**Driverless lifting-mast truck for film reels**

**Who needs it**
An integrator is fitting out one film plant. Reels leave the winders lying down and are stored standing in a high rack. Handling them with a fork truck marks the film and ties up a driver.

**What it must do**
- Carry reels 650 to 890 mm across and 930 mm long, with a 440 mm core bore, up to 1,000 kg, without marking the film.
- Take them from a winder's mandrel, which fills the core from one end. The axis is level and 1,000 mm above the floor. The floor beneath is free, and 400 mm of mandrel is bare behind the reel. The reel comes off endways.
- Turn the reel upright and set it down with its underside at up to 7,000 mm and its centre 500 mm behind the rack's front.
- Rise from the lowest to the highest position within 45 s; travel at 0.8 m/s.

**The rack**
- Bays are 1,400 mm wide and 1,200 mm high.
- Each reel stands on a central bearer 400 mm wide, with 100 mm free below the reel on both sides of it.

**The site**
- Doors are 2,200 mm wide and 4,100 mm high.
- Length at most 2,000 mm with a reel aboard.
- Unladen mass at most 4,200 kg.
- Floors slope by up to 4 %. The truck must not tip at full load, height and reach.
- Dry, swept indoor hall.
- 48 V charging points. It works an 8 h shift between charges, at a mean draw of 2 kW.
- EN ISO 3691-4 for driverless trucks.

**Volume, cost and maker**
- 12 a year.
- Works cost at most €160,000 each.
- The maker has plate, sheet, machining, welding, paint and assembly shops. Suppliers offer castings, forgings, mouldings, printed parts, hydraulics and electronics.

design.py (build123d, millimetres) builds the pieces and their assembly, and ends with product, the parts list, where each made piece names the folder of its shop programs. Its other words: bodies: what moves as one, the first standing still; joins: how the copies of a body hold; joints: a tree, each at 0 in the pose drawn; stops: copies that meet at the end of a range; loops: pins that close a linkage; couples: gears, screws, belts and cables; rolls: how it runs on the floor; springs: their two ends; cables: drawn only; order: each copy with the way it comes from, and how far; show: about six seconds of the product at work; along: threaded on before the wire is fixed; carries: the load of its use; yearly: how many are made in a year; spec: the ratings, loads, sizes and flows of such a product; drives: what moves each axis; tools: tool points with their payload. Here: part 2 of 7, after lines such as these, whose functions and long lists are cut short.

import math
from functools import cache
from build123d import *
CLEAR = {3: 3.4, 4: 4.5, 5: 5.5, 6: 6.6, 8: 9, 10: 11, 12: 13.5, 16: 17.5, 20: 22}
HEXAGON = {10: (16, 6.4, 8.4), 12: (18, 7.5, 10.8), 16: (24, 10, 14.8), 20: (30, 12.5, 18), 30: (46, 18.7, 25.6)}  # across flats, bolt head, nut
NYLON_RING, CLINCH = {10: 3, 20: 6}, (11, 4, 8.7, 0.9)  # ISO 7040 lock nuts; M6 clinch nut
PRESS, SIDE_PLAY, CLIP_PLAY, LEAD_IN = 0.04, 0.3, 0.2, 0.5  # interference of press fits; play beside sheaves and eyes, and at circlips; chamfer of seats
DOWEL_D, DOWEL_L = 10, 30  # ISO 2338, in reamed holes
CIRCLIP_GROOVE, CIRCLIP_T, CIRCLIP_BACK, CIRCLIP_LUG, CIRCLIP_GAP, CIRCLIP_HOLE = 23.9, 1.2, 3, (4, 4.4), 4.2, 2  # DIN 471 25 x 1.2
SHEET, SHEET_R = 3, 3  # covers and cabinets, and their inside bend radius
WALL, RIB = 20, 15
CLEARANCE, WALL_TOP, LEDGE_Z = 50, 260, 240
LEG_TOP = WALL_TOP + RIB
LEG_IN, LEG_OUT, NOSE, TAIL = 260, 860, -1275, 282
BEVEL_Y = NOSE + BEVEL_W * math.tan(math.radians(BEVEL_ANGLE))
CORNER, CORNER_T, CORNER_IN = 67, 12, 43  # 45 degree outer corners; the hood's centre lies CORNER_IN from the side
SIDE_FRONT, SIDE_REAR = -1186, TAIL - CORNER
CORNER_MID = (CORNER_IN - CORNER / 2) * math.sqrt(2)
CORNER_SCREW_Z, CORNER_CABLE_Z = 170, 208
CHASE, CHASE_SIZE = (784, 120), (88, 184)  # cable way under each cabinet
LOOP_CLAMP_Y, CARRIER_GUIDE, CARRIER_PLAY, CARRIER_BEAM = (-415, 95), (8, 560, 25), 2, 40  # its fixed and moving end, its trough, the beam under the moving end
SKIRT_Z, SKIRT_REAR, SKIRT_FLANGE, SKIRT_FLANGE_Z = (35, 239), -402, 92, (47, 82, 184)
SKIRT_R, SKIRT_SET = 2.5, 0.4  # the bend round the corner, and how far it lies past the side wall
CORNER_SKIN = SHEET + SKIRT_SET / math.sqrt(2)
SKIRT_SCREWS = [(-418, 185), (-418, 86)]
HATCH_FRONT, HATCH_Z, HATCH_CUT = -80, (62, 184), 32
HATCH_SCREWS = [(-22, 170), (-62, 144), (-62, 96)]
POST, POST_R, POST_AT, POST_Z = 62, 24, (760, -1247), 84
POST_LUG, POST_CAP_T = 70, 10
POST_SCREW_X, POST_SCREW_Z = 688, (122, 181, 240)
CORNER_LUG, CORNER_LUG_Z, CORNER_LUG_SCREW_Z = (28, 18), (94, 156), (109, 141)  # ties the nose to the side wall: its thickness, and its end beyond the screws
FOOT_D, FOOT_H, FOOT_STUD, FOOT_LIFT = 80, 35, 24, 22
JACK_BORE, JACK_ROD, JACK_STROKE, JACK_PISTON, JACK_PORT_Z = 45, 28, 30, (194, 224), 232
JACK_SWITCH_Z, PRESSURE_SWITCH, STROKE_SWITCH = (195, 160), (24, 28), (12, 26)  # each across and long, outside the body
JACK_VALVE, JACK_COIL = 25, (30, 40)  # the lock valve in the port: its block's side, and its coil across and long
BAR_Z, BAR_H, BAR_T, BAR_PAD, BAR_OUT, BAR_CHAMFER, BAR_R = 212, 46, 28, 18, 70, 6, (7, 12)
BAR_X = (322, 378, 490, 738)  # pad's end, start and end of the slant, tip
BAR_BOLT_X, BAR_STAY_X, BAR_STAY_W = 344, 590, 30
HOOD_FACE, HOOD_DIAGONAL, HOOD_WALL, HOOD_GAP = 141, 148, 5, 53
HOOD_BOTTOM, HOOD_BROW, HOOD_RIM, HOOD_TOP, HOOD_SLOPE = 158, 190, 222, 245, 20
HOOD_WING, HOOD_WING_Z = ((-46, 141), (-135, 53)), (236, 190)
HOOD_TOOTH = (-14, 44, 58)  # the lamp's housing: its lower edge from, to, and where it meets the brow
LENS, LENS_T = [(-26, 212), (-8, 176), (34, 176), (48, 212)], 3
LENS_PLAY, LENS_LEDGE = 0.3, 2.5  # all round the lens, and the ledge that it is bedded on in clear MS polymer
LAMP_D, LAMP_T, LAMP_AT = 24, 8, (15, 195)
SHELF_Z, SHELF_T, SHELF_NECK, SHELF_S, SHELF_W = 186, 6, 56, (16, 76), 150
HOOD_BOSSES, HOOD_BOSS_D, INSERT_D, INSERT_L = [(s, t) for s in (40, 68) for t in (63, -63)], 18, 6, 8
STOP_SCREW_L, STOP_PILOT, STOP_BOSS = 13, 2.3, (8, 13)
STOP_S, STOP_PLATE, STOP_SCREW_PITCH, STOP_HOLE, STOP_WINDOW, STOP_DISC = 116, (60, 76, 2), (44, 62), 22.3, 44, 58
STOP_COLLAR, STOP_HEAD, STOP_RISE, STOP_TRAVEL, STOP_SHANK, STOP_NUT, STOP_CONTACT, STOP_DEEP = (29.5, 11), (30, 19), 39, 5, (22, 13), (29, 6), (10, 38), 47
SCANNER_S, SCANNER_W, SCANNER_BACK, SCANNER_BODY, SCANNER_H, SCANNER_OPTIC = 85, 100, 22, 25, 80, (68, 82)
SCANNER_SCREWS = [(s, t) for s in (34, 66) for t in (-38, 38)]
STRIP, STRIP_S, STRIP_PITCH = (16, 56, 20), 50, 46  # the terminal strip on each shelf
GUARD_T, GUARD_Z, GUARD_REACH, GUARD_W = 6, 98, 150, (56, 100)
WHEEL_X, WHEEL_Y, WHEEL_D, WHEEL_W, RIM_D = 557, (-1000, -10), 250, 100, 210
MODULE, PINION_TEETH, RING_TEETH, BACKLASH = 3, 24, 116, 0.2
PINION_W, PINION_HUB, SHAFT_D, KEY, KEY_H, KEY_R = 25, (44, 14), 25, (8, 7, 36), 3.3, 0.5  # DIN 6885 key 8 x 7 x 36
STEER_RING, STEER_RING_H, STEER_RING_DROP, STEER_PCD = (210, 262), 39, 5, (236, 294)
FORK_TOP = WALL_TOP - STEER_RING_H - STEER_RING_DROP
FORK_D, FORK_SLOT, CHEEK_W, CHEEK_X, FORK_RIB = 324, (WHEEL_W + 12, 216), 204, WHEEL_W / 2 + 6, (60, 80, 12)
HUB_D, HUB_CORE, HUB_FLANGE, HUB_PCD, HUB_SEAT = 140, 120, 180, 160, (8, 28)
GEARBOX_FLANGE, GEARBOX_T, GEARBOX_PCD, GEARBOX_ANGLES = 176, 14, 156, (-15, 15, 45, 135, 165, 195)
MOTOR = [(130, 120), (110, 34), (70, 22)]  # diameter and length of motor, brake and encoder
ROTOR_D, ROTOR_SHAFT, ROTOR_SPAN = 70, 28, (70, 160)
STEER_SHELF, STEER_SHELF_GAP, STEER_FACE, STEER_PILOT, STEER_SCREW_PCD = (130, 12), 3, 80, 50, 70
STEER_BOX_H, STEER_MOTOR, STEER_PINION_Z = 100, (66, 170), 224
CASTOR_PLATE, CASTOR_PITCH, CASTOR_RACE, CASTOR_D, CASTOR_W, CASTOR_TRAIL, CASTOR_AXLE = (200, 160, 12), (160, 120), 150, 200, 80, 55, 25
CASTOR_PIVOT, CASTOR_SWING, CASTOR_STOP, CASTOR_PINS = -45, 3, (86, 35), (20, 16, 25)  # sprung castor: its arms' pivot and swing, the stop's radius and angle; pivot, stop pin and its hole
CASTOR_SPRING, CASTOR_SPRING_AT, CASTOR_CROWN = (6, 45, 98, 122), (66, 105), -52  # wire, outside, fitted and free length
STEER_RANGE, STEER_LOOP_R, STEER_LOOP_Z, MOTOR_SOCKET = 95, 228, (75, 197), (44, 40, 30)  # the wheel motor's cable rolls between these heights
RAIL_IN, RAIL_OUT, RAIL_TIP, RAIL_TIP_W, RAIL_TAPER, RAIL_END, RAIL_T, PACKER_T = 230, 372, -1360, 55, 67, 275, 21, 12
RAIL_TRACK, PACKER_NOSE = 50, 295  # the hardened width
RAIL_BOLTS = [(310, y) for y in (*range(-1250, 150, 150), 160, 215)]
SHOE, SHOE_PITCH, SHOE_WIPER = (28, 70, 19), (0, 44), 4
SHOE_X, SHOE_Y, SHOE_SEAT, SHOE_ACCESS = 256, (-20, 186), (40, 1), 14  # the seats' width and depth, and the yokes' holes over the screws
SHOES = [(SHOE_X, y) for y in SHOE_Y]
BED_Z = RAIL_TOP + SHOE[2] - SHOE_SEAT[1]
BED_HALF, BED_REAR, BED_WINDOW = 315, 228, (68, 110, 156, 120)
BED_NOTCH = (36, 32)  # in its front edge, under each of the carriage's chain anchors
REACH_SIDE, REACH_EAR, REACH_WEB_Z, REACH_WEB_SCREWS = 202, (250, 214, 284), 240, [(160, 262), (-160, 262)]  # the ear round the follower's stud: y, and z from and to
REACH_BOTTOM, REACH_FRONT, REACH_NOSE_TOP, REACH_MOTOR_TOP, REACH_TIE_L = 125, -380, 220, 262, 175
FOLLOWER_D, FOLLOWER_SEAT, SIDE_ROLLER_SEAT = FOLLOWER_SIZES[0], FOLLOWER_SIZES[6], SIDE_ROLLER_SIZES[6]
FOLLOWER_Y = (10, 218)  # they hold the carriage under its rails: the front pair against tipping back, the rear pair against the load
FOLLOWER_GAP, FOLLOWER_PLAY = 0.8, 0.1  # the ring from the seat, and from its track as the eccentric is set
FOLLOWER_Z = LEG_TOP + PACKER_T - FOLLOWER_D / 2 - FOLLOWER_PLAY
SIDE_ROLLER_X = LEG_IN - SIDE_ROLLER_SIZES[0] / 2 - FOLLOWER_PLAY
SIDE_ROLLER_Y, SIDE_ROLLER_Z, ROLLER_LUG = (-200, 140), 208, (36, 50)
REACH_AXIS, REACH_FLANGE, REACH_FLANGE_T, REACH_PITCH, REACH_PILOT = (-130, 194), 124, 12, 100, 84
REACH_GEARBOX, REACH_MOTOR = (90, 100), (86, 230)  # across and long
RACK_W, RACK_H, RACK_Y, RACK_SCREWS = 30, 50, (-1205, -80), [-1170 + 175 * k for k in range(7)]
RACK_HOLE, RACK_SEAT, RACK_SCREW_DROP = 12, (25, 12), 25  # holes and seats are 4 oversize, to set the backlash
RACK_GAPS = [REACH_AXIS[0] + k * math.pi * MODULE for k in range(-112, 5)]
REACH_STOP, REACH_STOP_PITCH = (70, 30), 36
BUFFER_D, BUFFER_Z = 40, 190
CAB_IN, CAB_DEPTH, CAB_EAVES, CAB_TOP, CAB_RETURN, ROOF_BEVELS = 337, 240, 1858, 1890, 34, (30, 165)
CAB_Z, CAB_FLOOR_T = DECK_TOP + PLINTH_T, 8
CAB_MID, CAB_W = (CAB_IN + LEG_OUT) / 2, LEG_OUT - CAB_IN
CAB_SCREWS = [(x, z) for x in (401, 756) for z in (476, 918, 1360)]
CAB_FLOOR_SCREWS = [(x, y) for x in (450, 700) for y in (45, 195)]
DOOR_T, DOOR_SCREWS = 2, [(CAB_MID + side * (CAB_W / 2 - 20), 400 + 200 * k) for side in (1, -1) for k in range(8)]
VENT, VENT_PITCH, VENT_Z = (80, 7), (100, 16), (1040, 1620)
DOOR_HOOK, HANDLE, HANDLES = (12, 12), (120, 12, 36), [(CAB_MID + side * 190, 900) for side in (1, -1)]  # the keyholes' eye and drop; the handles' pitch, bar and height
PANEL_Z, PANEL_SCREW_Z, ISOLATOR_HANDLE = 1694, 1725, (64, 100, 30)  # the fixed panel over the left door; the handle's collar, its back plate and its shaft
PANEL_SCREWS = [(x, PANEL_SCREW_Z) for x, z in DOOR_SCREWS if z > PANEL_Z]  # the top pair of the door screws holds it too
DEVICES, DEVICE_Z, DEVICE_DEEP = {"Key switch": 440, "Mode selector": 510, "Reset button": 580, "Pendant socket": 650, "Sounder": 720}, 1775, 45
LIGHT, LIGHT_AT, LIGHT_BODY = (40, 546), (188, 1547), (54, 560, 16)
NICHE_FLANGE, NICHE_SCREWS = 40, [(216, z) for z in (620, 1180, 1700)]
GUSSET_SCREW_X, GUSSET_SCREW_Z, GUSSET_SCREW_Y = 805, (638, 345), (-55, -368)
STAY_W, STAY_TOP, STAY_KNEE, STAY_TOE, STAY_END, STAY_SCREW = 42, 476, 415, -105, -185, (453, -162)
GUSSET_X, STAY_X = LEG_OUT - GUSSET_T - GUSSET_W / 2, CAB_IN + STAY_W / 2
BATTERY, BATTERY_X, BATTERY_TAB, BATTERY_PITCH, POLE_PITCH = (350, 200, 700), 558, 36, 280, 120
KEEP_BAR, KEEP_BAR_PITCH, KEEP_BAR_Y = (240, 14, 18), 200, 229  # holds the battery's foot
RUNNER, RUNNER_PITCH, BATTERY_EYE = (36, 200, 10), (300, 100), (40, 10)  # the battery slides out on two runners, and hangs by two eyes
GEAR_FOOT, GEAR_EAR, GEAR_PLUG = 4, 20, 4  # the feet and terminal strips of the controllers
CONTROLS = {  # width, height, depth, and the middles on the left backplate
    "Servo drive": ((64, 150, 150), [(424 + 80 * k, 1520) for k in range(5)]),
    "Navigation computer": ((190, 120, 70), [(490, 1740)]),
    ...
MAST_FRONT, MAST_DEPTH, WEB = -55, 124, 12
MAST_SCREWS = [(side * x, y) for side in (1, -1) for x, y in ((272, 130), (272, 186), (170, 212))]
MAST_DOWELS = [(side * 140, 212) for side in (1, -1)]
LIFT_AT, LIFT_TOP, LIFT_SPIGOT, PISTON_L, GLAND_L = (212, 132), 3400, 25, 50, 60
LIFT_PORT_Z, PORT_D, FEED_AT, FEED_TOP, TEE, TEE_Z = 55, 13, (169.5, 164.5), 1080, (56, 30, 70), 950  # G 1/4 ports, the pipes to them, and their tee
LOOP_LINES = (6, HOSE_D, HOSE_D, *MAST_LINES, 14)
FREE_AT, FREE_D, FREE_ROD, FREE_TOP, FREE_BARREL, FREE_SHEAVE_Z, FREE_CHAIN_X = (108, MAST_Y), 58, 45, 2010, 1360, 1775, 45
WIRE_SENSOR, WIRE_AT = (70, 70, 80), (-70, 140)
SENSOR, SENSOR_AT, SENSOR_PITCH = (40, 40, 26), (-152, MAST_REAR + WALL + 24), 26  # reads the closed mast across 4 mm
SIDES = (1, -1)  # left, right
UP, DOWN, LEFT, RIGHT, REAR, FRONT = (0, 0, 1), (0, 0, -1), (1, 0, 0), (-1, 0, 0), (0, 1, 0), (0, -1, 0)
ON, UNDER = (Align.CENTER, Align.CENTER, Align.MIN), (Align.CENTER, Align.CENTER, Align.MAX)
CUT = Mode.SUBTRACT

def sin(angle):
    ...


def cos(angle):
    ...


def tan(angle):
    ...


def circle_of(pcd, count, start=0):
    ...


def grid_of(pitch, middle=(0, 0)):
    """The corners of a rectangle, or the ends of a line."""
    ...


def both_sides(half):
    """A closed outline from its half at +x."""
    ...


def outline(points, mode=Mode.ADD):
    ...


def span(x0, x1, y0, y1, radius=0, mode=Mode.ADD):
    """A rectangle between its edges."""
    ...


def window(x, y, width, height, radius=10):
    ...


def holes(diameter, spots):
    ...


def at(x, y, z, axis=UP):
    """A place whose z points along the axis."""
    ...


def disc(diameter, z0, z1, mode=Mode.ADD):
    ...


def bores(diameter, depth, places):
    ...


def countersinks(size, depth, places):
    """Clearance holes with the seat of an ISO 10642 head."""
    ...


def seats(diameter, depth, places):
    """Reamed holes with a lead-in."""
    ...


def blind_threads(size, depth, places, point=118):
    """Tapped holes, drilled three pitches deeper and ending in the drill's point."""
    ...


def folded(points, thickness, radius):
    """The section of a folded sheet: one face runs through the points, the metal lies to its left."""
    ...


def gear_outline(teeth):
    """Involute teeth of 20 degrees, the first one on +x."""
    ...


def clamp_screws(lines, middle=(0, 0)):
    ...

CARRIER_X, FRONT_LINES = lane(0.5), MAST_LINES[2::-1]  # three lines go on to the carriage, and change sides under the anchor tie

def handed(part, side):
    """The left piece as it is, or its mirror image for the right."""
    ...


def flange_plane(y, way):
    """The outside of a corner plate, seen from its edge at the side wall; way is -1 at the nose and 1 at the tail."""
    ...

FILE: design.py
def make_skirt(side):
    low, high = SKIRT_Z
    run = SKIRT_FLANGE / math.sqrt(2)
    with BuildPart() as skirt:
        with BuildSketch(Plane.XY.offset(low)):
            add(folded([(LEG_OUT, SKIRT_REAR), (LEG_OUT, SIDE_FRONT - SKIRT_SET), (LEG_OUT - run, SIDE_FRONT - SKIRT_SET - run)], SHEET, SKIRT_R))
        extrude(amount=high - low)
        bend = SIDE_FRONT + 8
        with BuildSketch(Plane.YZ.offset(LEG_OUT - run - SHEET)):
            outline([(SKIRT_REAR, high), (SKIRT_REAR - 25, high), (SKIRT_REAR - 25, high - 20), (SKIRT_REAR, high - 50)])
            outline([(SKIRT_REAR, low), (SKIRT_REAR, low + 40), (SKIRT_REAR - 20, low + 22), (SKIRT_REAR - 75, low + 15), (SKIRT_REAR - 135, low)])
            outline([(bend + 70, low), (bend, SKIRT_FLANGE_Z[0]), (NOSE, SKIRT_FLANGE_Z[0]), (NOSE, low)])
            span(NOSE, bend, SKIRT_FLANGE_Z[2], high)
        extrude(amount=2 * run, mode=CUT)
        with BuildSketch(flange_plane(SIDE_FRONT, -1)):
            outline([(-30, SKIRT_FLANGE_Z[0]), (-80, SKIRT_FLANGE_Z[1]), (-2 * run, SKIRT_FLANGE_Z[1]), (-2 * run, SKIRT_FLANGE_Z[0])])
        extrude(amount=2 * SHEET, mode=CUT)
        bores(CLEAR[6], 2 * SHEET, [flange_plane(SIDE_FRONT, -1).location * Pos(k * CORNER_MID - CORNER_IN * math.sqrt(2), CORNER_SCREW_Z, 2 * SHEET) for k in SIDES])
        bores(CLEAR[8], SHEET, [at(LEG_OUT + SHEET, y, z, LEFT) for y, z in SKIRT_SCREWS])
    return handed(skirt.part, side)


def make_hatch(side):
    low, high = HATCH_Z
    run = SKIRT_FLANGE / math.sqrt(2)
    with BuildPart() as hatch:
        with BuildSketch(Plane.XY.offset(low)):
            add(folded([(LEG_OUT - run, SIDE_REAR + SKIRT_SET + run), (LEG_OUT, SIDE_REAR + SKIRT_SET), (LEG_OUT, HATCH_FRONT)], SHEET, SKIRT_R))
        extrude(amount=high - low)
        with BuildSketch(Plane.YZ.offset(LEG_OUT)):
            outline([(HATCH_FRONT, high), (HATCH_FRONT + 1.5 * HATCH_CUT, high), (HATCH_FRONT, high - HATCH_CUT)])
            outline([(HATCH_FRONT, low), (HATCH_FRONT + HATCH_CUT, low), (HATCH_FRONT, low + HATCH_CUT - 6)])
        extrude(amount=SHEET, mode=CUT)
        bores(CLEAR[8], SHEET, [at(LEG_OUT + SHEET, y, z, LEFT) for y, z in HATCH_SCREWS])
        bores(CLEAR[6], 2 * SHEET, [flange_plane(SIDE_REAR, 1).location * Pos(CORNER_IN * math.sqrt(2) + k * CORNER_MID, CORNER_SCREW_Z, 2 * SHEET) for k in SIDES])
    return handed(hatch.part, side)


# Stabiliser jacks and nose bars

JACK_LUG_Y = NOSE + WALL - POST_AT[1]
JACK_CORNER = Pos(LEG_OUT - CORNER / 2 - POST_AT[0], SIDE_FRONT - CORNER / 2 - POST_AT[1]) * Rot(0, 0, -45)  # the corner plate's outer face, from the post
JACK_SWITCH_THREADS, JACK_SWITCH_DEEP, JACK_PORT_DEEP = (PORT_D, STROKE_SWITCH[0]), 7, 12


def jack_threads(side):
    ends = [[(POST_SCREW_X - POST_AT[0], JACK_LUG_Y + depth, z) for depth in (0, WALL)] for z in POST_SCREW_Z]
    ends += [[(JACK_CORNER * Pos(-CORNER_T - depth, 0, z)).position for depth in (0, CORNER_LUG[0])] for z in CORNER_LUG_SCREW_Z]
    return [[(side * x, y, z) for x, y, z in pair] for pair in ends]


def make_jack_body(side):
    """With the lugs that are screwed to the nose plate and the corner plate; its port and the threads for its two switches are at the rear."""
    with BuildPart() as body:
        with BuildSketch(Plane.XY.offset(POST_Z)):
            RectangleRounded(POST, POST, POST_R)
        extrude(amount=LEG_TOP - POST_Z)
        with BuildSketch(Plane.XZ.offset(-JACK_LUG_Y)):
            span(-POST / 2 - POST_LUG, 0, POST_Z + 10, WALL_TOP - 1)
            holes(12, [(POST_SCREW_X - POST_AT[0], z) for z in POST_SCREW_Z])
        extrude(amount=-WALL)
        with BuildSketch(Plane(JACK_CORNER * Pos(0, 0, CORNER_LUG_Z[0]))):
            span(-CORNER_T - CORNER_LUG[0], -CORNER_T, JACK_CORNER.inverse().position.Y, CORNER_LUG[1])
        extrude(amount=CORNER_LUG_Z[1] - CORNER_LUG_Z[0])
        bores(12, CORNER_LUG[0], [JACK_CORNER * at(-CORNER_T, 0, z, LEFT) for z in CORNER_LUG_SCREW_Z])
        disc(JACK_BORE, JACK_PISTON[0] - JACK_STROKE, JACK_PISTON[1], CUT)
        disc(JACK_ROD + 0.1, POST_Z, JACK_PISTON[0], CUT)
        bores(PORT_D, JACK_PORT_DEEP, [at(0, POST / 2, JACK_PORT_Z, REAR)])
        for size, z in zip(JACK_SWITCH_THREADS, JACK_SWITCH_Z):
            bores(size, JACK_SWITCH_DEEP, [at(0, POST / 2, z, REAR)])
    return handed(body.part, side)


def make_jack_rod():
    with BuildPart() as rod:
        disc(JACK_ROD, FOOT_LIFT + FOOT_H, JACK_PISTON[0])
        disc(JACK_BORE - 0.1, *JACK_PISTON)
        bores(16, FOOT_STUD + 4, [at(0, 0, FOOT_LIFT + FOOT_H, DOWN)])
    return rod.part


def make_jack_switch(size, thread):
    """Screws in below z = 0."""
    with BuildPart() as switch:
        disc(thread, 1 - JACK_SWITCH_DEEP, 0)
        with BuildSketch():
            RegularPolygon(max(size[0], 17) / 2, 6, major_radius=False)
        extrude(amount=6)
        disc(size[0], 0, size[1])
        chamfer(switch.edges().group_by(Axis.Z)[-1], 1)
    return switch.part


def make_jack_valve():
    """Screws in below z = 0. Oil passes freely into the jack, and out of it only while the coil is on; the hose comes in at the block's side."""
    with BuildPart() as valve:
        Box(JACK_VALVE, JACK_VALVE, JACK_VALVE, align=ON)
        chamfer(valve.edges().filter_by(Axis.Z), 2)
        disc(JACK_COIL[0], JACK_VALVE, JACK_VALVE + JACK_COIL[1])
        chamfer(valve.edges().group_by(Axis.Z)[-1], 2)
        disc(PORT_D, 2 - JACK_PORT_DEEP, 0)
    return valve.part


def make_jack_cap():
    """Takes the jack's thrust."""
    with BuildPart() as cap:
        with BuildSketch():
            RectangleRounded(POST, POST, POST_R)
            span(-POST / 2 - POST_LUG, 0, -POST / 2, POST / 2)
        extrude(amount=POST_CAP_T)
    return cap.part


def make_foot():
    """Swivel foot M16: the top of its hexagon at z = 0."""
    with BuildPart() as foot:
        with BuildSketch(Plane.XZ):
            outline([(0, -FOOT_H), (FOOT_D / 2, -FOOT_H), (FOOT_D / 2, 6 - FOOT_H), (FOOT_D / 5, -16), (FOOT_D / 7, -9), (0, -9)])
        revolve(axis=Axis.Z)
        with BuildSketch():
            RegularPolygon(HEXAGON[16][0] / 2, 6, major_radius=False)
        extrude(amount=-9)
        disc(16, 0, FOOT_STUD)
    return foot.part


def nose_bar_plan():
    pad, rise, crest, tip = BAR_X
    back, stay = BAR_OUT - BAR_T, (BAR_STAY_X - BAR_STAY_W / 2, BAR_STAY_X + BAR_STAY_W / 2)
    hollow = [(rise, -BAR_PAD), (crest + 10, -back), (stay[0], -back), (stay[1], -back)]
    corners = [(pad, 0), (pad, -BAR_PAD), hollow[0], (crest, -BAR_OUT), (tip, -BAR_OUT), (tip - BAR_T, -back), hollow[3], (stay[1], 0), (stay[0], 0), hollow[2], hollow[1], (rise + 30, 0)]
    with BuildSketch() as plan:
        outline(corners)
        for corner in corners:
            fillet(plan.vertices().sort_by_distance(corner)[0], BAR_R[corner in hollow])
    return plan.sketch


def make_nose_bar():
    with BuildPart() as bar:
        extrude(nose_bar_plan(), amount=BAR_H / 2, both=True)
        chamfer(bar.edges().group_by(Axis.Z)[0] + bar.edges().group_by(Axis.Z)[-1], BAR_CHAMFER)
        bores(CLEAR[12], BAR_PAD, [at(BAR_BOLT_X, -BAR_PAD, 0, FRONT)])
        blind_threads(10, 24, [at(BAR_STAY_X, 0, 0, REAR)])
    return bar.part


# Corner hoods

STOP_SEAT = Pos(STOP_S, 0, HOOD_RIM + (HOOD_DIAGONAL - STOP_S) * tan(HOOD_SLOPE)) * Rot(0, HOOD_SLOPE, 0)
LAMP_FACES = [Rot(0, 0, -45) * Plane((0, HOOD_FACE, 0), x_dir=(1, 0, 0), z_dir=FRONT).location,
              Rot(0, 0, -45) * Plane((HOOD_FACE - LENS_T, 0, 0), x_dir=(0, 1, 0), z_dir=LEFT).location]


def hood_body(inset):
    """The half of the faceted hood at +t, in the corner's frame; with an inset, the room inside it."""
    (u0, v0), (u1, v1) = HOOD_WING
    wing = Vector(v1 - v0, u0 - u1).normalized()
    turn = Rot(0, 0, -45)
    faces = [(Vector(HOOD_DIAGONAL, 0), Vector(1, 0)), *[(p.rotate(Axis.Z, -45), n.rotate(Axis.Z, -45)) for p, n in ((Vector(u0, v0), Vector(0, 1)), (Vector(u0, v0), wing))]]
    with BuildPart() as body:
        with Locations((0, 0, HOOD_BOTTOM - inset)):
            Box(4 * HOOD_FACE, 2 * HOOD_FACE, HOOD_TOP - HOOD_BOTTOM, align=(Align.CENTER, Align.MIN, Align.MIN))
        for k, (point, normal) in enumerate(faces):
            split(bisect_by=Plane(point - normal * inset, z_dir=normal), keep=Keep.BOTTOM)
            if k < 2:
                slope = normal * sin(HOOD_SLOPE) + Vector(UP) * cos(HOOD_SLOPE)
                split(bisect_by=Plane(point + Vector(0, 0, HOOD_RIM) - slope * inset, z_dir=slope), keep=Keep.BOTTOM)
        with BuildSketch(Plane(turn)):  # the chassis' corner
            outline([(-3 * HOOD_FACE, HOOD_GAP), (-24, HOOD_GAP), (-22, 28), (6, 0), (6, -3 * HOOD_FACE), (-3 * HOOD_FACE, -3 * HOOD_FACE)])
            outline([(6, 0), (30, -24), (6, -24)])
        extrude(amount=2 * HOOD_TOP, mode=CUT)
    return body.part


def make_hood():
    tooth_from, tooth_to, brow = HOOD_TOOTH
    with BuildPart() as hood:
        add(hood_body(0))
        add(hood_body(HOOD_WALL), mode=CUT)
        with BuildSketch(Plane(LAMP_FACES[0])):  # the wing's and the brow's lower edges
            outline([(HOOD_WING[1][0], HOOD_WING_Z[0]), (HOOD_WING[0][0] + 8, HOOD_WING_Z[1]), (tooth_from, HOOD_BOTTOM), (HOOD_WING[1][0], HOOD_BOTTOM)])
            outline([(tooth_to, HOOD_BOTTOM), (brow, HOOD_BROW), (2 * HOOD_FACE, HOOD_BROW), (2 * HOOD_FACE, HOOD_BOTTOM)])
        extrude(amount=HOOD_FACE, mode=CUT)
        for wider, depth in ((LENS_PLAY, LENS_T), (-LENS_LEDGE, HOOD_WALL)):  # the lens's rebate, and the window behind it
            with BuildSketch(Plane(LAMP_FACES[0])):
                outline(LENS)
                offset(amount=wider, kind=Kind.INTERSECTION)
            extrude(amount=depth, mode=CUT)
        for s, t in HOOD_BOSSES[::2]:  # each reaches into the roof at its lower side
            roof = min(HOOD_TOP, HOOD_RIM + (HOOD_FACE - (s + t) * sin(45) - HOOD_BOSS_D / 2) * tan(HOOD_SLOPE))
            with Locations((s, t, SHELF_Z + SHELF_T)):
                Cylinder(HOOD_BOSS_D / 2, roof - 1 - SHELF_Z - SHELF_T, align=ON)
                Cylinder(INSERT_D / 2, INSERT_L + 4, align=ON, mode=CUT)
        mirror(about=Plane.XZ)
        bores(STOP_WINDOW, 2 * HOOD_WALL, [STOP_SEAT])
        screws = [STOP_SEAT * Pos(p) for p in grid_of(STOP_SCREW_PITCH)]
        with Locations([place * Pos(0, 0, -STOP_BOSS[1]) for place in screws]):
            Cylinder(STOP_BOSS[0] / 2, STOP_BOSS[1] - HOOD_WALL / 2, align=ON)
        bores(STOP_PILOT, STOP_BOSS[1], screws)
    return hood.part


def make_hood_shelf():
    with BuildPart() as shelf:
        with BuildSketch():
            span(0, SHELF_S[1], -SHELF_NECK / 2, SHELF_NECK / 2)
            span(*SHELF_S, -SHELF_W / 2, SHELF_W / 2, 8)
            holes(CLEAR[5], SCANNER_SCREWS + HOOD_BOSSES)
            holes(3, grid_of((0, STRIP_PITCH), (STRIP_S, 0)))
        extrude(amount=SHELF_T)
    return shelf.part


def make_terminal_strip():
    depth, length, height = STRIP
    with BuildPart() as strip:
        Box(depth, length, GEAR_FOOT, align=ON)
        Box(depth, STRIP_PITCH - 8, height, align=ON)
        with Locations((0, 0, height)), GridLocations(8, 4, 2, 9):
            Box(4, 2.5, 2, align=UNDER, mode=CUT)  # the springs' push buttons
        bores(CLEAR[3], GEAR_FOOT, [(*p, GEAR_FOOT) for p in grid_of((0, STRIP_PITCH))])
    return strip.part


def make_lens():
    with BuildPart() as lens:
        with BuildSketch():
            outline(LENS)
        extrude(amount=LENS_T)
    return lens.part


def make_lamp():
    with BuildPart() as lamp:
        disc(LAMP_D, 0, LAMP_T)
        chamfer(lamp.edges().group_by(Axis.Z)[-1], 1)
    return lamp.part


def make_stop_plate():
    with BuildPart() as plate:
        with BuildSketch():
            RectangleRounded(STOP_PLATE[0], STOP_PLATE[1], 5)
            holes(STOP_HOLE, [(0, 0)])
            holes(CLEAR[3], grid_of(STOP_SCREW_PITCH))
        extrude(amount=STOP_PLATE[2])
    return plate.part


def make_stop_disc():
    with BuildPart() as label:
        disc(STOP_DISC, 0, 1)
        disc(STOP_HOLE, 0, 1, CUT)
    return label.part


def make_stop_body():
    """22 mm stop button; the collar seats at z = 0."""
    with BuildPart() as body:
        disc(STOP_COLLAR[0], 0, STOP_COLLAR[1])
        fillet(body.edges().group_by(Axis.Z)[-1], 1.2)
        disc(STOP_SHANK[0], -STOP_SHANK[1], 0)
        disc(0.82 * STOP_SHANK[0] + 0.3, STOP_COLLAR[1] - STOP_TRAVEL - 1, STOP_COLLAR[1], CUT)
    return body.part


def make_stop_head():
    diameter, height = STOP_HEAD
    with BuildPart() as head:
        disc(diameter, STOP_RISE - height, STOP_RISE)
        fillet(head.edges().group_by(Axis.Z)[-1], height / 2)
        fillet(head.edges().group_by(Axis.Z)[0], 1.5)
        disc(0.82 * STOP_SHANK[0], STOP_COLLAR[1] - 0.8, STOP_RISE - height)
        with BuildSketch(Plane.XY.offset(STOP_RISE)):  # arrows that show the way to turn
            for angle in (0, 120, 240):
                SlotArc(CenterArc((0, 0), 0.19 * diameter, angle, 60), 0.035 * diameter)
                with Locations(Rot(0, 0, angle) * Pos(0.19 * diameter, 0) * Rot(0, 0, 30)):
                    RegularPolygon(0.07 * diameter, 3)
        extrude(amount=-0.7, mode=CUT)
    return head.part


def make_stop_nut():
    diameter, height = STOP_NUT
    with BuildPart() as nut:
        with BuildSketch(Plane.XY.offset(-STOP_PLATE[2])):
            Circle(diameter / 2)
            holes(diameter / 10, circle_of(diameter, 12))
            holes(STOP_SHANK[0], [(0, 0)])
        extrude(amount=-height)
    return nut.part


def make_stop_contacts():
    width, length = STOP_CONTACT
    with BuildPart() as contacts:
        with Locations((0, 0, -STOP_SHANK[1])):
            Box(STOP_COLLAR[0], STOP_COLLAR[0], 6, align=UNDER)
        fillet(contacts.edges().filter_by(Axis.Z), 2)
        with Locations((0, 0, -STOP_DEEP)):
            with GridLocations(width, 0, 2, 1):
                Box(width - 0.3, length, STOP_DEEP - STOP_SHANK[1] - 6, align=ON)
            with GridLocations(width, length, 2, 2), Locations((0, 0, 8)):
                Box(4.5, 12, 4.5, mode=CUT)  # the wires' ways in
            with GridLocations(width, length - 10, 2, 2):
                disc(6.5, 0, 3, CUT)
                disc(5.5, 1, 3.4)  # terminal screws
                with Locations((0, 0, 1)):
                    Box(5.5, 1, 1.6, mode=CUT)
    return contacts.part

def make_floor_scanner():
    """Hangs from z = 0, its optic below."""
    with BuildPart() as scanner:
        with BuildSketch():
            span(SCANNER_BACK, SCANNER_S, -SCANNER_W / 2, SCANNER_W / 2, 6)
            with Locations((SCANNER_S, 0)):
                Circle(SCANNER_W / 2 - 6)
        extrude(amount=-SCANNER_BODY)
        with Locations((SCANNER_S, 0, -SCANNER_H)):
            Cone(SCANNER_OPTIC[1] / 2, SCANNER_OPTIC[0] / 2, SCANNER_H - SCANNER_BODY, align=ON)
        fillet(scanner.edges().group_by(Axis.Z)[0], 4)
        bores(5, 10, SCANNER_SCREWS)
    return scanner.part


def make_scanner_guard():
    back, neck, wide = CORNER_SKIN, GUARD_W[0] / 2, GUARD_W[1] / 2
    with BuildPart() as guard:
        with BuildSketch(Plane.XZ):
            add(folded([(back, SKIRT_FLANGE_Z[2]), (back, GUARD_Z), (GUARD_REACH, GUARD_Z)], GUARD_T, 1.5 * GUARD_T))
        extrude(amount=wide, both=True)
        with BuildSketch():
            half = [(0, neck), (26, neck), (50, wide), (GUARD_REACH - 35, wide), (GUARD_REACH, wide - 30)]
            outline(half + [(s, -t) for s, t in reversed(half)])
        extrude(amount=HOOD_TOP, mode=Mode.INTERSECT)
        bores(CLEAR[6], GUARD_T, [at(back + GUARD_T, k * CORNER_MID, CORNER_SCREW_Z, LEFT) for k in SIDES])
    return guard.part


# Steered wheels and castors

GEARBOX_SCREWS = [(GEARBOX_PCD / 2 * cos(a), GEARBOX_PCD / 2 * sin(a)) for a in GEARBOX_ANGLES]


def make_steering_ring_inner():
    with BuildPart() as ring:
        disc(STEER_RING[1] - 1, -STEER_RING_H, 0)
        disc(STEER_RING[0], -STEER_RING_H, 0, CUT)
        places = [at(*p, -STEER_RING_H, DOWN) for p in circle_of(STEER_PCD[0], 8, 22.5)]
        bores(CLEAR[10], STEER_RING_H, places)
        bores(18, 12, places)
        with Locations((0, 0, -STEER_RING_H / 2 - 2)):
            Torus(STEER_RING[1] / 2 - 0.5, 4)  # the row of balls
    return ring.part


def make_steering_ring_outer():
    with BuildPart() as ring:
        with BuildSketch():
            add(gear_outline(RING_TEETH))
            holes(STEER_RING[1], [(0, 0)])
        extrude(amount=STEER_RING_H)
        with Locations((0, 0, STEER_RING_H / 2 + STEER_RING_DROP - 2)):
            Torus(STEER_RING[1] / 2 - 0.5, 4.05, mode=CUT)
        bores(10, 22, [at(*p, 0, DOWN) for p in circle_of(STEER_PCD[1], 8, 22.5)])
    return ring.part


def make_fork_plate():
    with BuildPart() as plate:
        with BuildSketch():
            Circle(FORK_D / 2)
            window(0, 0, *FORK_SLOT, radius=8)
            holes(CLEAR[10], circle_of(STEER_PCD[1], 8, 22.5))
        extrude(amount=RIB)
    return plate.part


def make_fork_cheek():
    gap = MOTOR[0][0] / 2 + 0.5
    with BuildPart() as cheek:
        with BuildSketch():
            span(-CHEEK_W / 2, CHEEK_W / 2, -50, FORK_TOP - RIB - WHEEL_D / 2)
            Circle(gap, mode=CUT)
            span(-gap, gap, -WHEEL_D, 0, mode=CUT)
            holes(CLEAR[8], GEARBOX_SCREWS)
        extrude(amount=WALL)
    return cheek.part


def make_fork_rib():
    length, height, thickness = FORK_RIB
    with BuildPart() as rib:
        with BuildSketch():
            outline([(0, 0), (length - 14, 0), (length - 14, -12), (12, -height), (0, -height)])
        extrude(amount=thickness)
    return rib.part


def make_hub_gearbox():
    with BuildPart() as case:
        disc(GEARBOX_FLANGE, CHEEK_X - GEARBOX_T, CHEEK_X)
        disc(HUB_CORE - 0.2, -WHEEL_W / 4, CHEEK_X)
        disc(ROTOR_SHAFT + 0.2, -WHEEL_W / 4, CHEEK_X, CUT)
        bores(8, GEARBOX_T, [(*p, CHEEK_X) for p in GEARBOX_SCREWS])
    return case.part


def make_wheel_hub():
    with BuildPart() as hub:
        disc(HUB_D, -WHEEL_W / 2, HUB_SEAT[1])
        chamfer(hub.edges().group_by(Axis.Z)[0], 1)
        disc(HUB_FLANGE, *HUB_SEAT)
        disc(HUB_CORE, -WHEEL_W / 4 - 0.5, HUB_SEAT[1], CUT)
        bores(8, HUB_SEAT[1] - HUB_SEAT[0], [(*p, HUB_SEAT[1]) for p in circle_of(HUB_PCD, 8)])
    return hub.part


def make_drive_motor():
    with BuildPart() as motor:
        z = CHEEK_X
        for diameter, length in MOTOR:
            disc(diameter, z, z + length)
            z += length
            chamfer(motor.edges().group_by(Axis.Z)[-1], 3)
        with Locations((0, MOTOR[1][0] / 2 + MOTOR_SOCKET[1] / 4, z - MOTOR[2][1] - MOTOR[1][1] / 2)):
            Box(*MOTOR_SOCKET)  # angled socket for power, brake and encoder
        disc(ROTOR_D + 1, ROTOR_SPAN[0] - 1, ROTOR_SPAN[1] + 1, CUT)
        disc(ROTOR_SHAFT + 0.2, CHEEK_X, z - 10, CUT)
    return motor.part


def make_drive_rotor():
    with BuildPart() as rotor:
        disc(ROTOR_SHAFT, -WHEEL_W / 4, ROTOR_SPAN[1] + 55)
        disc(ROTOR_D, *ROTOR_SPAN)
    return rotor.part


def make_wheel_rim():
    with BuildPart() as rim:
        disc(RIM_D, -WHEEL_W / 2, WHEEL_W / 2)
        disc(HUB_D + 0.1, -WHEEL_W / 2, WHEEL_W / 2, CUT)
        disc(HUB_FLANGE + 4, HUB_SEAT[0], WHEEL_W / 2, CUT)
        places = [at(*p, -WHEEL_W / 2, DOWN) for p in circle_of(HUB_PCD, 8)]
        bores(CLEAR[8], WHEEL_W, places)
        bores(15, 9, places)
    return rim.part


def make_tread(diameter, rim, width):
    with BuildPart() as tread:
        disc(diameter, -width / 2, width / 2)
        fillet(tread.edges().filter_by(GeomType.CIRCLE), 6)
        disc(rim, -width / 2, width / 2, CUT)
    return tread.part


def make_keyed_shaft(start, teeth):
    """A gearmotor's output shaft with its key, which points along +x, and a circlip groove beyond the pinion's seat."""
    shoulder, groove = teeth - PINION_HUB[1], teeth + PINION_W + CLIP_PLAY
    with BuildPart() as shaft:
        disc(SHAFT_D - 0.03, start, groove + CIRCLIP_T + 2.4)
        chamfer(shaft.edges().group_by(Axis.Z)[-1], 0.5)
        disc(SHAFT_D, groove, groove + CIRCLIP_T + 0.1, CUT)
        disc(CIRCLIP_GROOVE, groove, groove + CIRCLIP_T + 0.1)
        disc(2 * SHAFT_D, start, start + 8)
        disc(SHAFT_D + 5, start, shoulder)
        with BuildSketch(Plane((SHAFT_D / 2 + 3, 0, (shoulder + groove) / 2), x_dir=UP, z_dir=LEFT)):
            SlotOverall(KEY[2], KEY[0] - 0.03)
        extrude(amount=-KEY[1])
        chamfer(shaft.edges().filter_by_position(Axis.X, SHAFT_D / 2 + 2.9, SHAFT_D / 2 + 3.1).filter_by_position(Axis.Z, shoulder + 0.5, groove), 0.4)
    return shaft.part


def make_steering_motor():
    """Angle gearmotor: its face at z = 0, the motor along -y."""
    side, length = STEER_MOTOR
    with BuildPart() as motor:
        Box(STEER_FACE, STEER_FACE, STEER_BOX_H, align=UNDER)
        chamfer(motor.edges().filter_by(Axis.Z), 6)
        with Locations((0, -STEER_FACE / 2 - length / 2, STEER_FACE / 2 - STEER_BOX_H)):
            Box(side, length, side)
            with Locations((0, 25 - length / 2, side / 2)):
                Box(30, 30, 14, align=ON)  # socket
        disc(STEER_PILOT, 0, 4)
        disc(SHAFT_D + 5.2, -30, 4, CUT)
        disc(2 * SHAFT_D + 0.2, -30.1, -21.9, CUT)
        bores(6, 14, circle_of(STEER_SCREW_PCD, 4, 45))
    return motor.part


def make_pinion():
    hub, length = PINION_HUB
    with BuildPart() as pinion:
        with BuildSketch():
            add(gear_outline(PINION_TEETH))
        extrude(amount=PINION_W)
        disc(hub, -length, 0)
        disc(SHAFT_D, -length, PINION_W, CUT)
        chamfer(pinion.edges().filter_by(GeomType.CIRCLE).filter_by(lambda edge: edge.is_closed and abs(edge.center().Z) > 1), LEAD_IN)
        with BuildSketch(Plane.XY.offset(-length)):
            span(0, SHAFT_D / 2 + KEY_H, -KEY[0] / 2, KEY[0] / 2, KEY_R)
        extrude(amount=length + PINION_W, mode=CUT)
    return pinion.part


CASTOR_AXLE_Z, CASTOR_GAP, CASTOR_LEG = CASTOR_D / 2 - WALL_TOP, CASTOR_W / 2 + 1, 10


def make_castor_plate():
    with BuildPart() as plate:
        Box(*CASTOR_PLATE, align=UNDER)
        fillet(plate.edges().filter_by(Axis.Z), 15)
        disc(CASTOR_RACE, -28, 0)
        disc(40, -40, 0)
        disc(60, -46, -40)  # king pin
        bores(CLEAR[12], CASTOR_PLATE[2], grid_of(CASTOR_PITCH))
    return plate.part


def make_castor_fork():
    axle, gap = CASTOR_AXLE_Z, CASTOR_GAP
    with BuildPart() as fork:
        disc(CASTOR_RACE, CASTOR_CROWN, -28.1)
        with BuildSketch(Plane.YZ.offset(gap), Plane.YZ.offset(-gap - CASTOR_LEG)):
            outline([(-50, -50), (50, -50), (CASTOR_TRAIL + 28, axle), (CASTOR_TRAIL - 26, axle - 10)])
            with Locations((CASTOR_TRAIL, axle)):
                Circle(28)
        extrude(amount=CASTOR_LEG)
        with Locations(at(0, CASTOR_TRAIL, axle, LEFT)):
            Cylinder(CASTOR_AXLE / 2, 2 * gap + 32)
        disc(40.2, -40, 0, CUT)
        disc(61, CASTOR_CROWN, -39.9, CUT)
    return fork.part


ARM_PIVOT = (CASTOR_PIVOT, CASTOR_AXLE_Z)
ARM_STOP = (CASTOR_PIVOT + CASTOR_STOP[0] * cos(CASTOR_STOP[1]), CASTOR_AXLE_Z + CASTOR_STOP[0] * sin(CASTOR_STOP[1]))
SPRING_SEATS = [(side * CASTOR_SPRING_AT[0], CASTOR_SPRING_AT[1], CASTOR_CROWN - CASTOR_SPRING[2]) for side in SIDES]
SPRING_PAD, SPRING_SPIGOT = CASTOR_SPRING[1] / 2 + 2, CASTOR_SPRING[1] - 2 * CASTOR_SPRING[0] - 4


def make_sprung_fork():
    """The swivel head: its legs carry the arms' pivots and stop pins, its tongue the springs."""
    (x, y), leg = CASTOR_SPRING_AT, CASTOR_GAP + CASTOR_LEG + 0.5
    with BuildPart() as fork:
        disc(CASTOR_RACE, CASTOR_CROWN, -28.1)
        with BuildSketch(Plane.XY.offset(CASTOR_CROWN)):
            span(-CASTOR_GAP, CASTOR_GAP, 0, y)
            span(-x - SPRING_PAD, x + SPRING_PAD, y - SPRING_PAD, y + SPRING_PAD, 10)
        extrude(amount=18)
        with BuildSketch(Plane.YZ.offset(leg), Plane.YZ.offset(-leg - CASTOR_LEG)):
            outline([(-42, CASTOR_CROWN + 2), (CASTOR_PIVOT - 20, CASTOR_AXLE_Z + 8), (CASTOR_PIVOT + 14, CASTOR_AXLE_Z - 16), (42, ARM_STOP[1] - 12), (42, CASTOR_CROWN + 2)])
            with Locations(ARM_PIVOT):
                Circle(22)
        extrude(amount=CASTOR_LEG)
        for pin, (v, z) in zip(CASTOR_PINS, (ARM_PIVOT, ARM_STOP)):
            with Locations(*[at(side * CASTOR_GAP, v, z, (side, 0, 0)) for side in SIDES]):
                Cylinder(pin / 2, 2 * CASTOR_LEG, align=ON)
        with Locations(*[(u, v, CASTOR_CROWN) for u, v, _ in SPRING_SEATS]):
            Cylinder(SPRING_SPIGOT / 2, 8, align=UNDER)
        disc(40.2, -40, 0, CUT)
        disc(61, CASTOR_CROWN, -39.9, CUT)
    return fork.part


def make_castor_arm():
    """Both swing arms, with the axle between them and a seat for each spring."""
    (x, y), seat, low = CASTOR_SPRING_AT, SPRING_SEATS[0][2], CASTOR_AXLE_Z - 22
    with BuildPart() as arm:
        with BuildSketch(Plane.YZ.offset(CASTOR_GAP), Plane.YZ.offset(-CASTOR_GAP - CASTOR_LEG)):
            outline([(CASTOR_PIVOT - 22, low), (y + SPRING_PAD, low), (y + SPRING_PAD, seat), (y - SPRING_PAD - 3, seat), (ARM_STOP[0] + 22, ARM_STOP[1] + 22),
                     (ARM_STOP[0] - 16, ARM_STOP[1] + 22), (CASTOR_PIVOT - 22, CASTOR_AXLE_Z + 14)])
            holes(CASTOR_PINS[0] + 0.1, [ARM_PIVOT])
            holes(CASTOR_PINS[2], [ARM_STOP])
        extrude(amount=CASTOR_LEG)
        with BuildSketch(Plane.XY.offset(seat)):
            for side in SIDES:
                span(side * CASTOR_GAP, side * (x + SPRING_PAD), y - SPRING_PAD, y + SPRING_PAD)
        extrude(amount=-12)
        with Locations(*SPRING_SEATS):
            Cylinder(SPRING_SPIGOT / 2, 8, align=ON)
        with Locations(at(0, CASTOR_TRAIL, CASTOR_AXLE_Z, LEFT)):
            Cylinder(CASTOR_AXLE / 2, 2 * (CASTOR_GAP + CASTOR_LEG))
    return arm.part


def make_castor_spring():
    wire, outside, fitted, _ = CASTOR_SPRING
    with BuildPart() as spring:
        disc(outside, 0, fitted)
        disc(outside - 2 * wire, 0, fitted, CUT)
    return spring.part


def make_castor_centre():
    with BuildPart() as centre:
        disc(CASTOR_D - 30, -CASTOR_W / 2, CASTOR_W / 2)
        for way in SIDES:
            disc(CASTOR_D - 55, way * 10, way * CASTOR_W / 2, CUT)
        disc(70, -CASTOR_W / 2 - 0.8, CASTOR_W / 2 + 0.8)
        disc(CASTOR_AXLE + 0.1, -CASTOR_W, CASTOR_W, CUT)
    return centre.part


# Reach

STAY_FOOT = (STAY_X, STAY_SCREW[1])


def make_reach_rail():
    """Its inner edge is hardened to 58 HRC, and both faces are ground: the shoes run on top, the cam followers beneath."""
    with BuildPart() as rail:
        with BuildSketch():
            outline([(RAIL_IN, RAIL_TIP), (RAIL_IN + RAIL_TIP_W, RAIL_TIP), (RAIL_OUT, RAIL_TIP + RAIL_TAPER), (RAIL_OUT, RAIL_END), (RAIL_IN, RAIL_END)])
            holes(CLEAR[16], RAIL_BOLTS)
            holes(10, [STAY_FOOT])
        extrude(amount=RAIL_T)
    return rail.part


def make_rail_packer():
    with BuildPart() as packer:
        with BuildSketch():
            outline([(LEG_IN + 2, BEVEL_Y + 8), (PACKER_NOSE, NOSE + 6), (RAIL_OUT - 8, NOSE + 6), (RAIL_OUT - 8, RAIL_END), (LEG_IN + 2, RAIL_END)])
            holes(CLEAR[16], RAIL_BOLTS)
        extrude(amount=PACKER_T)
    return packer.part


def make_rack():
    """Along x, which is the vehicle's y; the pitch line at y = 0."""
    half = (math.pi * MODULE / 2 + BACKLASH) / 2
    with BuildPart() as rack:
        with BuildSketch():
            span(*RACK_Y, MODULE - RACK_H, MODULE)
            with Locations(*[(y, 0) for y in RACK_GAPS]):
                outline(both_sides([(half + 2 * MODULE * tan(20), 2 * MODULE), (half - 1.25 * MODULE * tan(20), -1.25 * MODULE)]), CUT)
        extrude(amount=RACK_W)
        with Locations(*[at(y, -RACK_SCREW_DROP, 0, DOWN) for y in RACK_SCREWS]):
            CounterBoreHole(RACK_HOLE / 2, RACK_SEAT[0] / 2, RACK_SEAT[1])
    return rack.part


def make_reach_stop():
    with BuildPart() as stop:
        Box(*REACH_STOP, RACK_W, align=ON)
        countersinks(8, RACK_W, [(*p, RACK_W) for p in grid_of((REACH_STOP_PITCH, 0))])
    return stop.part


def make_buffer():
    with BuildPart() as buffer:
        disc(BUFFER_D, 0, TAIL - WALL - BED_REAR)
        fillet(buffer.edges().group_by(Axis.Z)[-1], 4)
        disc(8, -16, 0)
    return buffer.part


def make_bed():
    with BuildPart() as bed:
        with BuildSketch():
            span(-BED_HALF, BED_HALF, MAST_FRONT, BED_REAR, 8)
            window(*BED_WINDOW)
            for side in SIDES:
                window(side * FREE_CHAIN_X, MAST_FRONT, BED_NOTCH[0], 2 * BED_NOTCH[1])
            holes(16, MAST_SCREWS)
            holes(5, grid_of((WIRE_SENSOR[0] + GEAR_EAR, 0), WIRE_AT))
            holes(4, grid_of((SENSOR_PITCH, 0), SENSOR_AT))
        extrude(amount=WALL)
        with GridLocations(2 * SHOE_X, 0, 2, 1):  # the shoes' seats
            Box(SHOE_SEAT[0], 3 * BED_REAR, SHOE_SEAT[1], align=ON, mode=CUT)
        seats(LIFT_SPIGOT, WALL, [(side * LIFT_AT[0], LIFT_AT[1], WALL) for side in SIDES])
        seats(DOWEL_D, WALL, [(*p, WALL) for p in MAST_DOWELS])
        countersinks(6, WALL, [(*p, WALL) for side in SIDES for x, y in SHOES for p in grid_of(SHOE_PITCH, (side * x, y))])
    return bed.part


def make_reach_side():
    y, (ear, low, high) = REACH_AXIS[0], REACH_EAR
    with BuildPart() as plate:
        with BuildSketch():
            outline([(REACH_FRONT, REACH_BOTTOM), (BED_REAR - 20, REACH_BOTTOM), (BED_REAR - 20, BUFFER_Z - 22), (BED_REAR, BUFFER_Z - 22), (BED_REAR, low), (ear, low), (ear, high - 12),
                     (BED_REAR, high + 10), (BED_REAR, BED_Z), (MAST_FRONT, BED_Z), (MAST_FRONT, REACH_MOTOR_TOP),
                     (y - REACH_FLANGE / 2, REACH_MOTOR_TOP), (y - REACH_FLANGE / 2 - 15, REACH_NOSE_TOP), (REACH_FRONT, REACH_NOSE_TOP)])
            holes(REACH_PILOT + 0.4, [REACH_AXIS])
            holes(8, grid_of((REACH_PITCH, REACH_PITCH), REACH_AXIS))
            holes(FOLLOWER_SEAT, [(stud, FOLLOWER_Z) for stud in FOLLOWER_Y])
        extrude(amount=WALL)
    return plate.part


def make_reach_tie():
    with BuildPart() as tie:
        Box(2 * REACH_SIDE, REACH_TIE_L, WEB, align=ON)
    return tie.part


def make_reach_web():
    with BuildPart() as web:
        with BuildSketch():
            span(-REACH_SIDE, REACH_SIDE, REACH_WEB_Z, BED_Z)
            holes(8, REACH_WEB_SCREWS)
        extrude(amount=RIB)
    return web.part


def make_carrier_beam():
    with BuildPart() as beam:
        with BuildSketch():
            Rectangle(2 * REACH_SIDE, CARRIER_BEAM)
            holes(5, clamp_screws(LOOP_LINES, (CARRIER_X, 0)))
        extrude(amount=WEB)
    return beam.part


def make_roller_shoe():
    with BuildPart() as shoe:
        Box(*SHOE, align=ON)
        fillet(shoe.edges().filter_by(Axis.X).group_by(Axis.Z)[0], 7)
        with Locations(*[(*p, 0.2) for p in grid_of((0, SHOE[1] + SHOE_WIPER))]):
            Box(SHOE[0], SHOE_WIPER, SHOE[2] - 3, align=ON)  # wipers
        bores(6, 12, [(*p, SHOE[2]) for p in grid_of(SHOE_PITCH)])
    return shoe.part


def make_roller_lug():
    """Welded to a reach side at x = 0."""
    with BuildPart() as lug:
        with BuildSketch() as shape:
            span(0, ROLLER_LUG[0], -ROLLER_LUG[1] / 2, ROLLER_LUG[1] / 2)
            fillet(shape.vertices().group_by(Axis.X)[-1], 10)
            holes(SIDE_ROLLER_SEAT, [(SIDE_ROLLER_X - REACH_SIDE - WALL, 0)])
        extrude(amount=WALL)
    return lug.part


def make_follower_stud(sizes):
    _, width, side, thread, _, length, collar, collar_length = sizes
    end = width + 2 * FOLLOWER_GAP
    with BuildPart() as stud:
        disc(thread, -length, 0)
        disc(collar - 0.02, -collar_length, 0)
        disc(side, 0, end)
        disc(side, 4, end - 4, CUT)
        disc(side - 6, 4, end - 4)
        socket(thread / 2, end, 6)
    return stud.part


def make_follower_ring(sizes):
    diameter, width, side = sizes[:3]
    end = width + 2 * FOLLOWER_GAP
    with BuildPart() as ring:
        disc(diameter, FOLLOWER_GAP, end - FOLLOWER_GAP)
        chamfer(ring.edges().filter_by(GeomType.CIRCLE), 1)
        disc(side - 5.9, 0, end, CUT)
        disc(side + 0.4, 0, 4.1, CUT)
        disc(side + 0.4, end - 4.1, end, CUT)
    return ring.part


def make_reach_motor():
    """Planetary gearmotor: its flange seats at z = 0, the shaft points along +z."""
    with BuildPart() as motor:
        Box(REACH_FLANGE, REACH_FLANGE, REACH_FLANGE_T, align=UNDER)
        fillet(motor.edges().filter_by(Axis.Z), 10)
        back = -REACH_FLANGE_T - REACH_GEARBOX[1]
        disc(REACH_GEARBOX[0], back, -REACH_FLANGE_T)
        with BuildSketch(Plane.XY.offset(back)) as body:
            Rectangle(REACH_MOTOR[0], REACH_MOTOR[0])
            chamfer(body.vertices(), 6)
        extrude(amount=-REACH_MOTOR[1])
        disc(REACH_PILOT, 0, 5)
        disc(SHAFT_D + 5.2, -30, 5, CUT)
        disc(2 * SHAFT_D + 0.2, -30.1, -21.9, CUT)
        bores(CLEAR[8], REACH_FLANGE_T, grid_of((REACH_PITCH, REACH_PITCH)))
    return motor.part


# Cabinets

ROOF_LINE = [(SHEET, CAB_EAVES + SHEET), (ROOF_BEVELS[0], CAB_TOP), (ROOF_BEVELS[1], CAB_TOP), (CAB_DEPTH - SHEET, CAB_EAVES + SHEET)]
GUSSET_SCREWS = [*[(GUSSET_SCREW_X, z) for z in GUSSET_SCREW_Z], (STAY_X, STAY_SCREW[0])]


def make_cabinet(side):
    bend = SHEET + SHEET_R + 1
    with BuildPart() as shell:
        with BuildSketch(Plane.XY.offset(CAB_Z)):
            add(folded([(CAB_IN + CAB_RETURN, CAB_DEPTH), (CAB_IN, CAB_DEPTH), (CAB_IN, 0), (LEG_OUT, 0), (LEG_OUT, CAB_DEPTH), (LEG_OUT - CAB_RETURN, CAB_DEPTH)], SHEET, SHEET_R))
        extrude(amount=CAB_TOP - CAB_Z)
        with BuildSketch(Plane.YZ):  # the gables
            outline([(0, CAB_Z), (0, CAB_EAVES), (bend, CAB_EAVES), (bend, CAB_EAVES + bend), *ROOF_LINE[1:3], (CAB_DEPTH - bend, CAB_EAVES + SHEET + 2),
                     (CAB_DEPTH - bend, CAB_EAVES), (CAB_DEPTH, CAB_EAVES), (CAB_DEPTH, CAB_Z)])
        extrude(amount=LEG_OUT, mode=Mode.INTERSECT)
        with BuildSketch(Plane.YZ.offset(LEG_OUT)):
            with Locations(LIGHT_AT):
                SlotOverall(LIGHT[1] + 1, LIGHT[0] + 1, rotation=90)
        extrude(amount=-SHEET, mode=CUT)
        bores(CLEAR[8], SHEET, [at(x, 0, z, FRONT) for x, z in CAB_SCREWS])
        bores(CLEAR[10], SHEET, [at(x, 0, z, FRONT) for x, z in GUSSET_SCREWS])
        bores(CLINCH[2], SHEET, [at(x, CAB_DEPTH, z, REAR) for x, z in DOOR_SCREWS + PANEL_SCREWS * (side > 0)] + [at(CAB_IN, y, z, RIGHT) for y, z in NICHE_SCREWS])
    return handed(shell.part, side)


def make_cabinet_roof():
    with BuildPart() as roof:
        with BuildSketch(Plane.YZ):
            add(folded(ROOF_LINE[::-1], SHEET, SHEET_R))
        extrude(amount=CAB_W / 2 - SHEET, both=True)
    return roof.part


def make_cabinet_floor():
    with BuildPart() as floor:
        with BuildSketch():
            span(CAB_IN + SHEET, LEG_OUT - SHEET, SHEET, CAB_DEPTH - SHEET, 2 * SHEET_R)
            window(*CHASE, *CHASE_SIZE)
            holes(6, grid_of((KEEP_BAR_PITCH, 2 * KEEP_BAR_Y - CAB_DEPTH), (BATTERY_X, CAB_DEPTH / 2)))  # either edge may be the rear one
            holes(6, grid_of(RUNNER_PITCH, (BATTERY_X, CAB_DEPTH / 2)))
        extrude(amount=CAB_FLOOR_T)
        countersinks(10, CAB_FLOOR_T, [(*p, CAB_FLOOR_T) for p in CAB_FLOOR_SCREWS])
    return floor.part


def make_door(controls=False):
    """Hangs by two keyholes on its top screws while the others go in. The left one ends under the control panel, and leaves the isolator's handle free."""
    top, (eye, drop) = PANEL_Z - DOOR_HOOK[1] + 1 if controls else CAB_EAVES - 2, DOOR_HOOK
    screws = sorted(((x, z) for x, z in DOOR_SCREWS if z < top), key=lambda p: p[1])
    with BuildPart() as door:
        with BuildSketch():
            span(CAB_IN + 2 * SHEET, LEG_OUT - 2 * SHEET, CAB_Z + 2, top, 6)
            holes(CLEAR[6], screws + [p for handle in HANDLES for p in grid_of((0, HANDLE[0]), handle)])
            for x, z in screws[-2:]:
                holes(eye, [(x, z - drop)])
                span(x - CLEAR[6] / 2, x + CLEAR[6] / 2, z - drop, z, mode=CUT)
            with Locations(*[(CAB_MID, z) for z in VENT_Z]), GridLocations(*VENT_PITCH, 3, 5):
                SlotOverall(*VENT, mode=CUT)
            if controls:
                x, z = CONTROLS["Isolator"][1][0]
                with Locations((x, z - drop / 2)):
                    SlotCenterToCenter(drop, ISOLATOR_HANDLE[0] + 4, rotation=90, mode=CUT)
        extrude(amount=DOOR_T)
    return door.part


def make_door_handle():
    """Its feet at z = 0, its grip along y."""
    pitch, bar, height = HANDLE
    with BuildPart() as handle:
        with BuildLine(Plane.YZ):
            FilletPolyline((-pitch / 2, 0), (-pitch / 2, height), (pitch / 2, height), (pitch / 2, 0), radius=1.5 * bar)
        with BuildSketch(), Locations((0, -pitch / 2)):
            Circle(bar / 2)
        sweep()
        bores(6, 12, [at(*p, 0, DOWN) for p in grid_of((0, pitch))])
    return handle.part


def make_control_panel():
    with BuildPart() as panel:
        with BuildSketch():
            span(CAB_IN + 2 * SHEET, LEG_OUT - 2 * SHEET, PANEL_Z, CAB_EAVES - 2, 6)
            holes(CLEAR[6], PANEL_SCREWS + [(x, z) for x, z in DOOR_SCREWS if z > PANEL_Z])
            holes(STOP_HOLE, [(x, DEVICE_Z) for x in DEVICES.values()])
        extrude(amount=DOOR_T)
    return panel.part
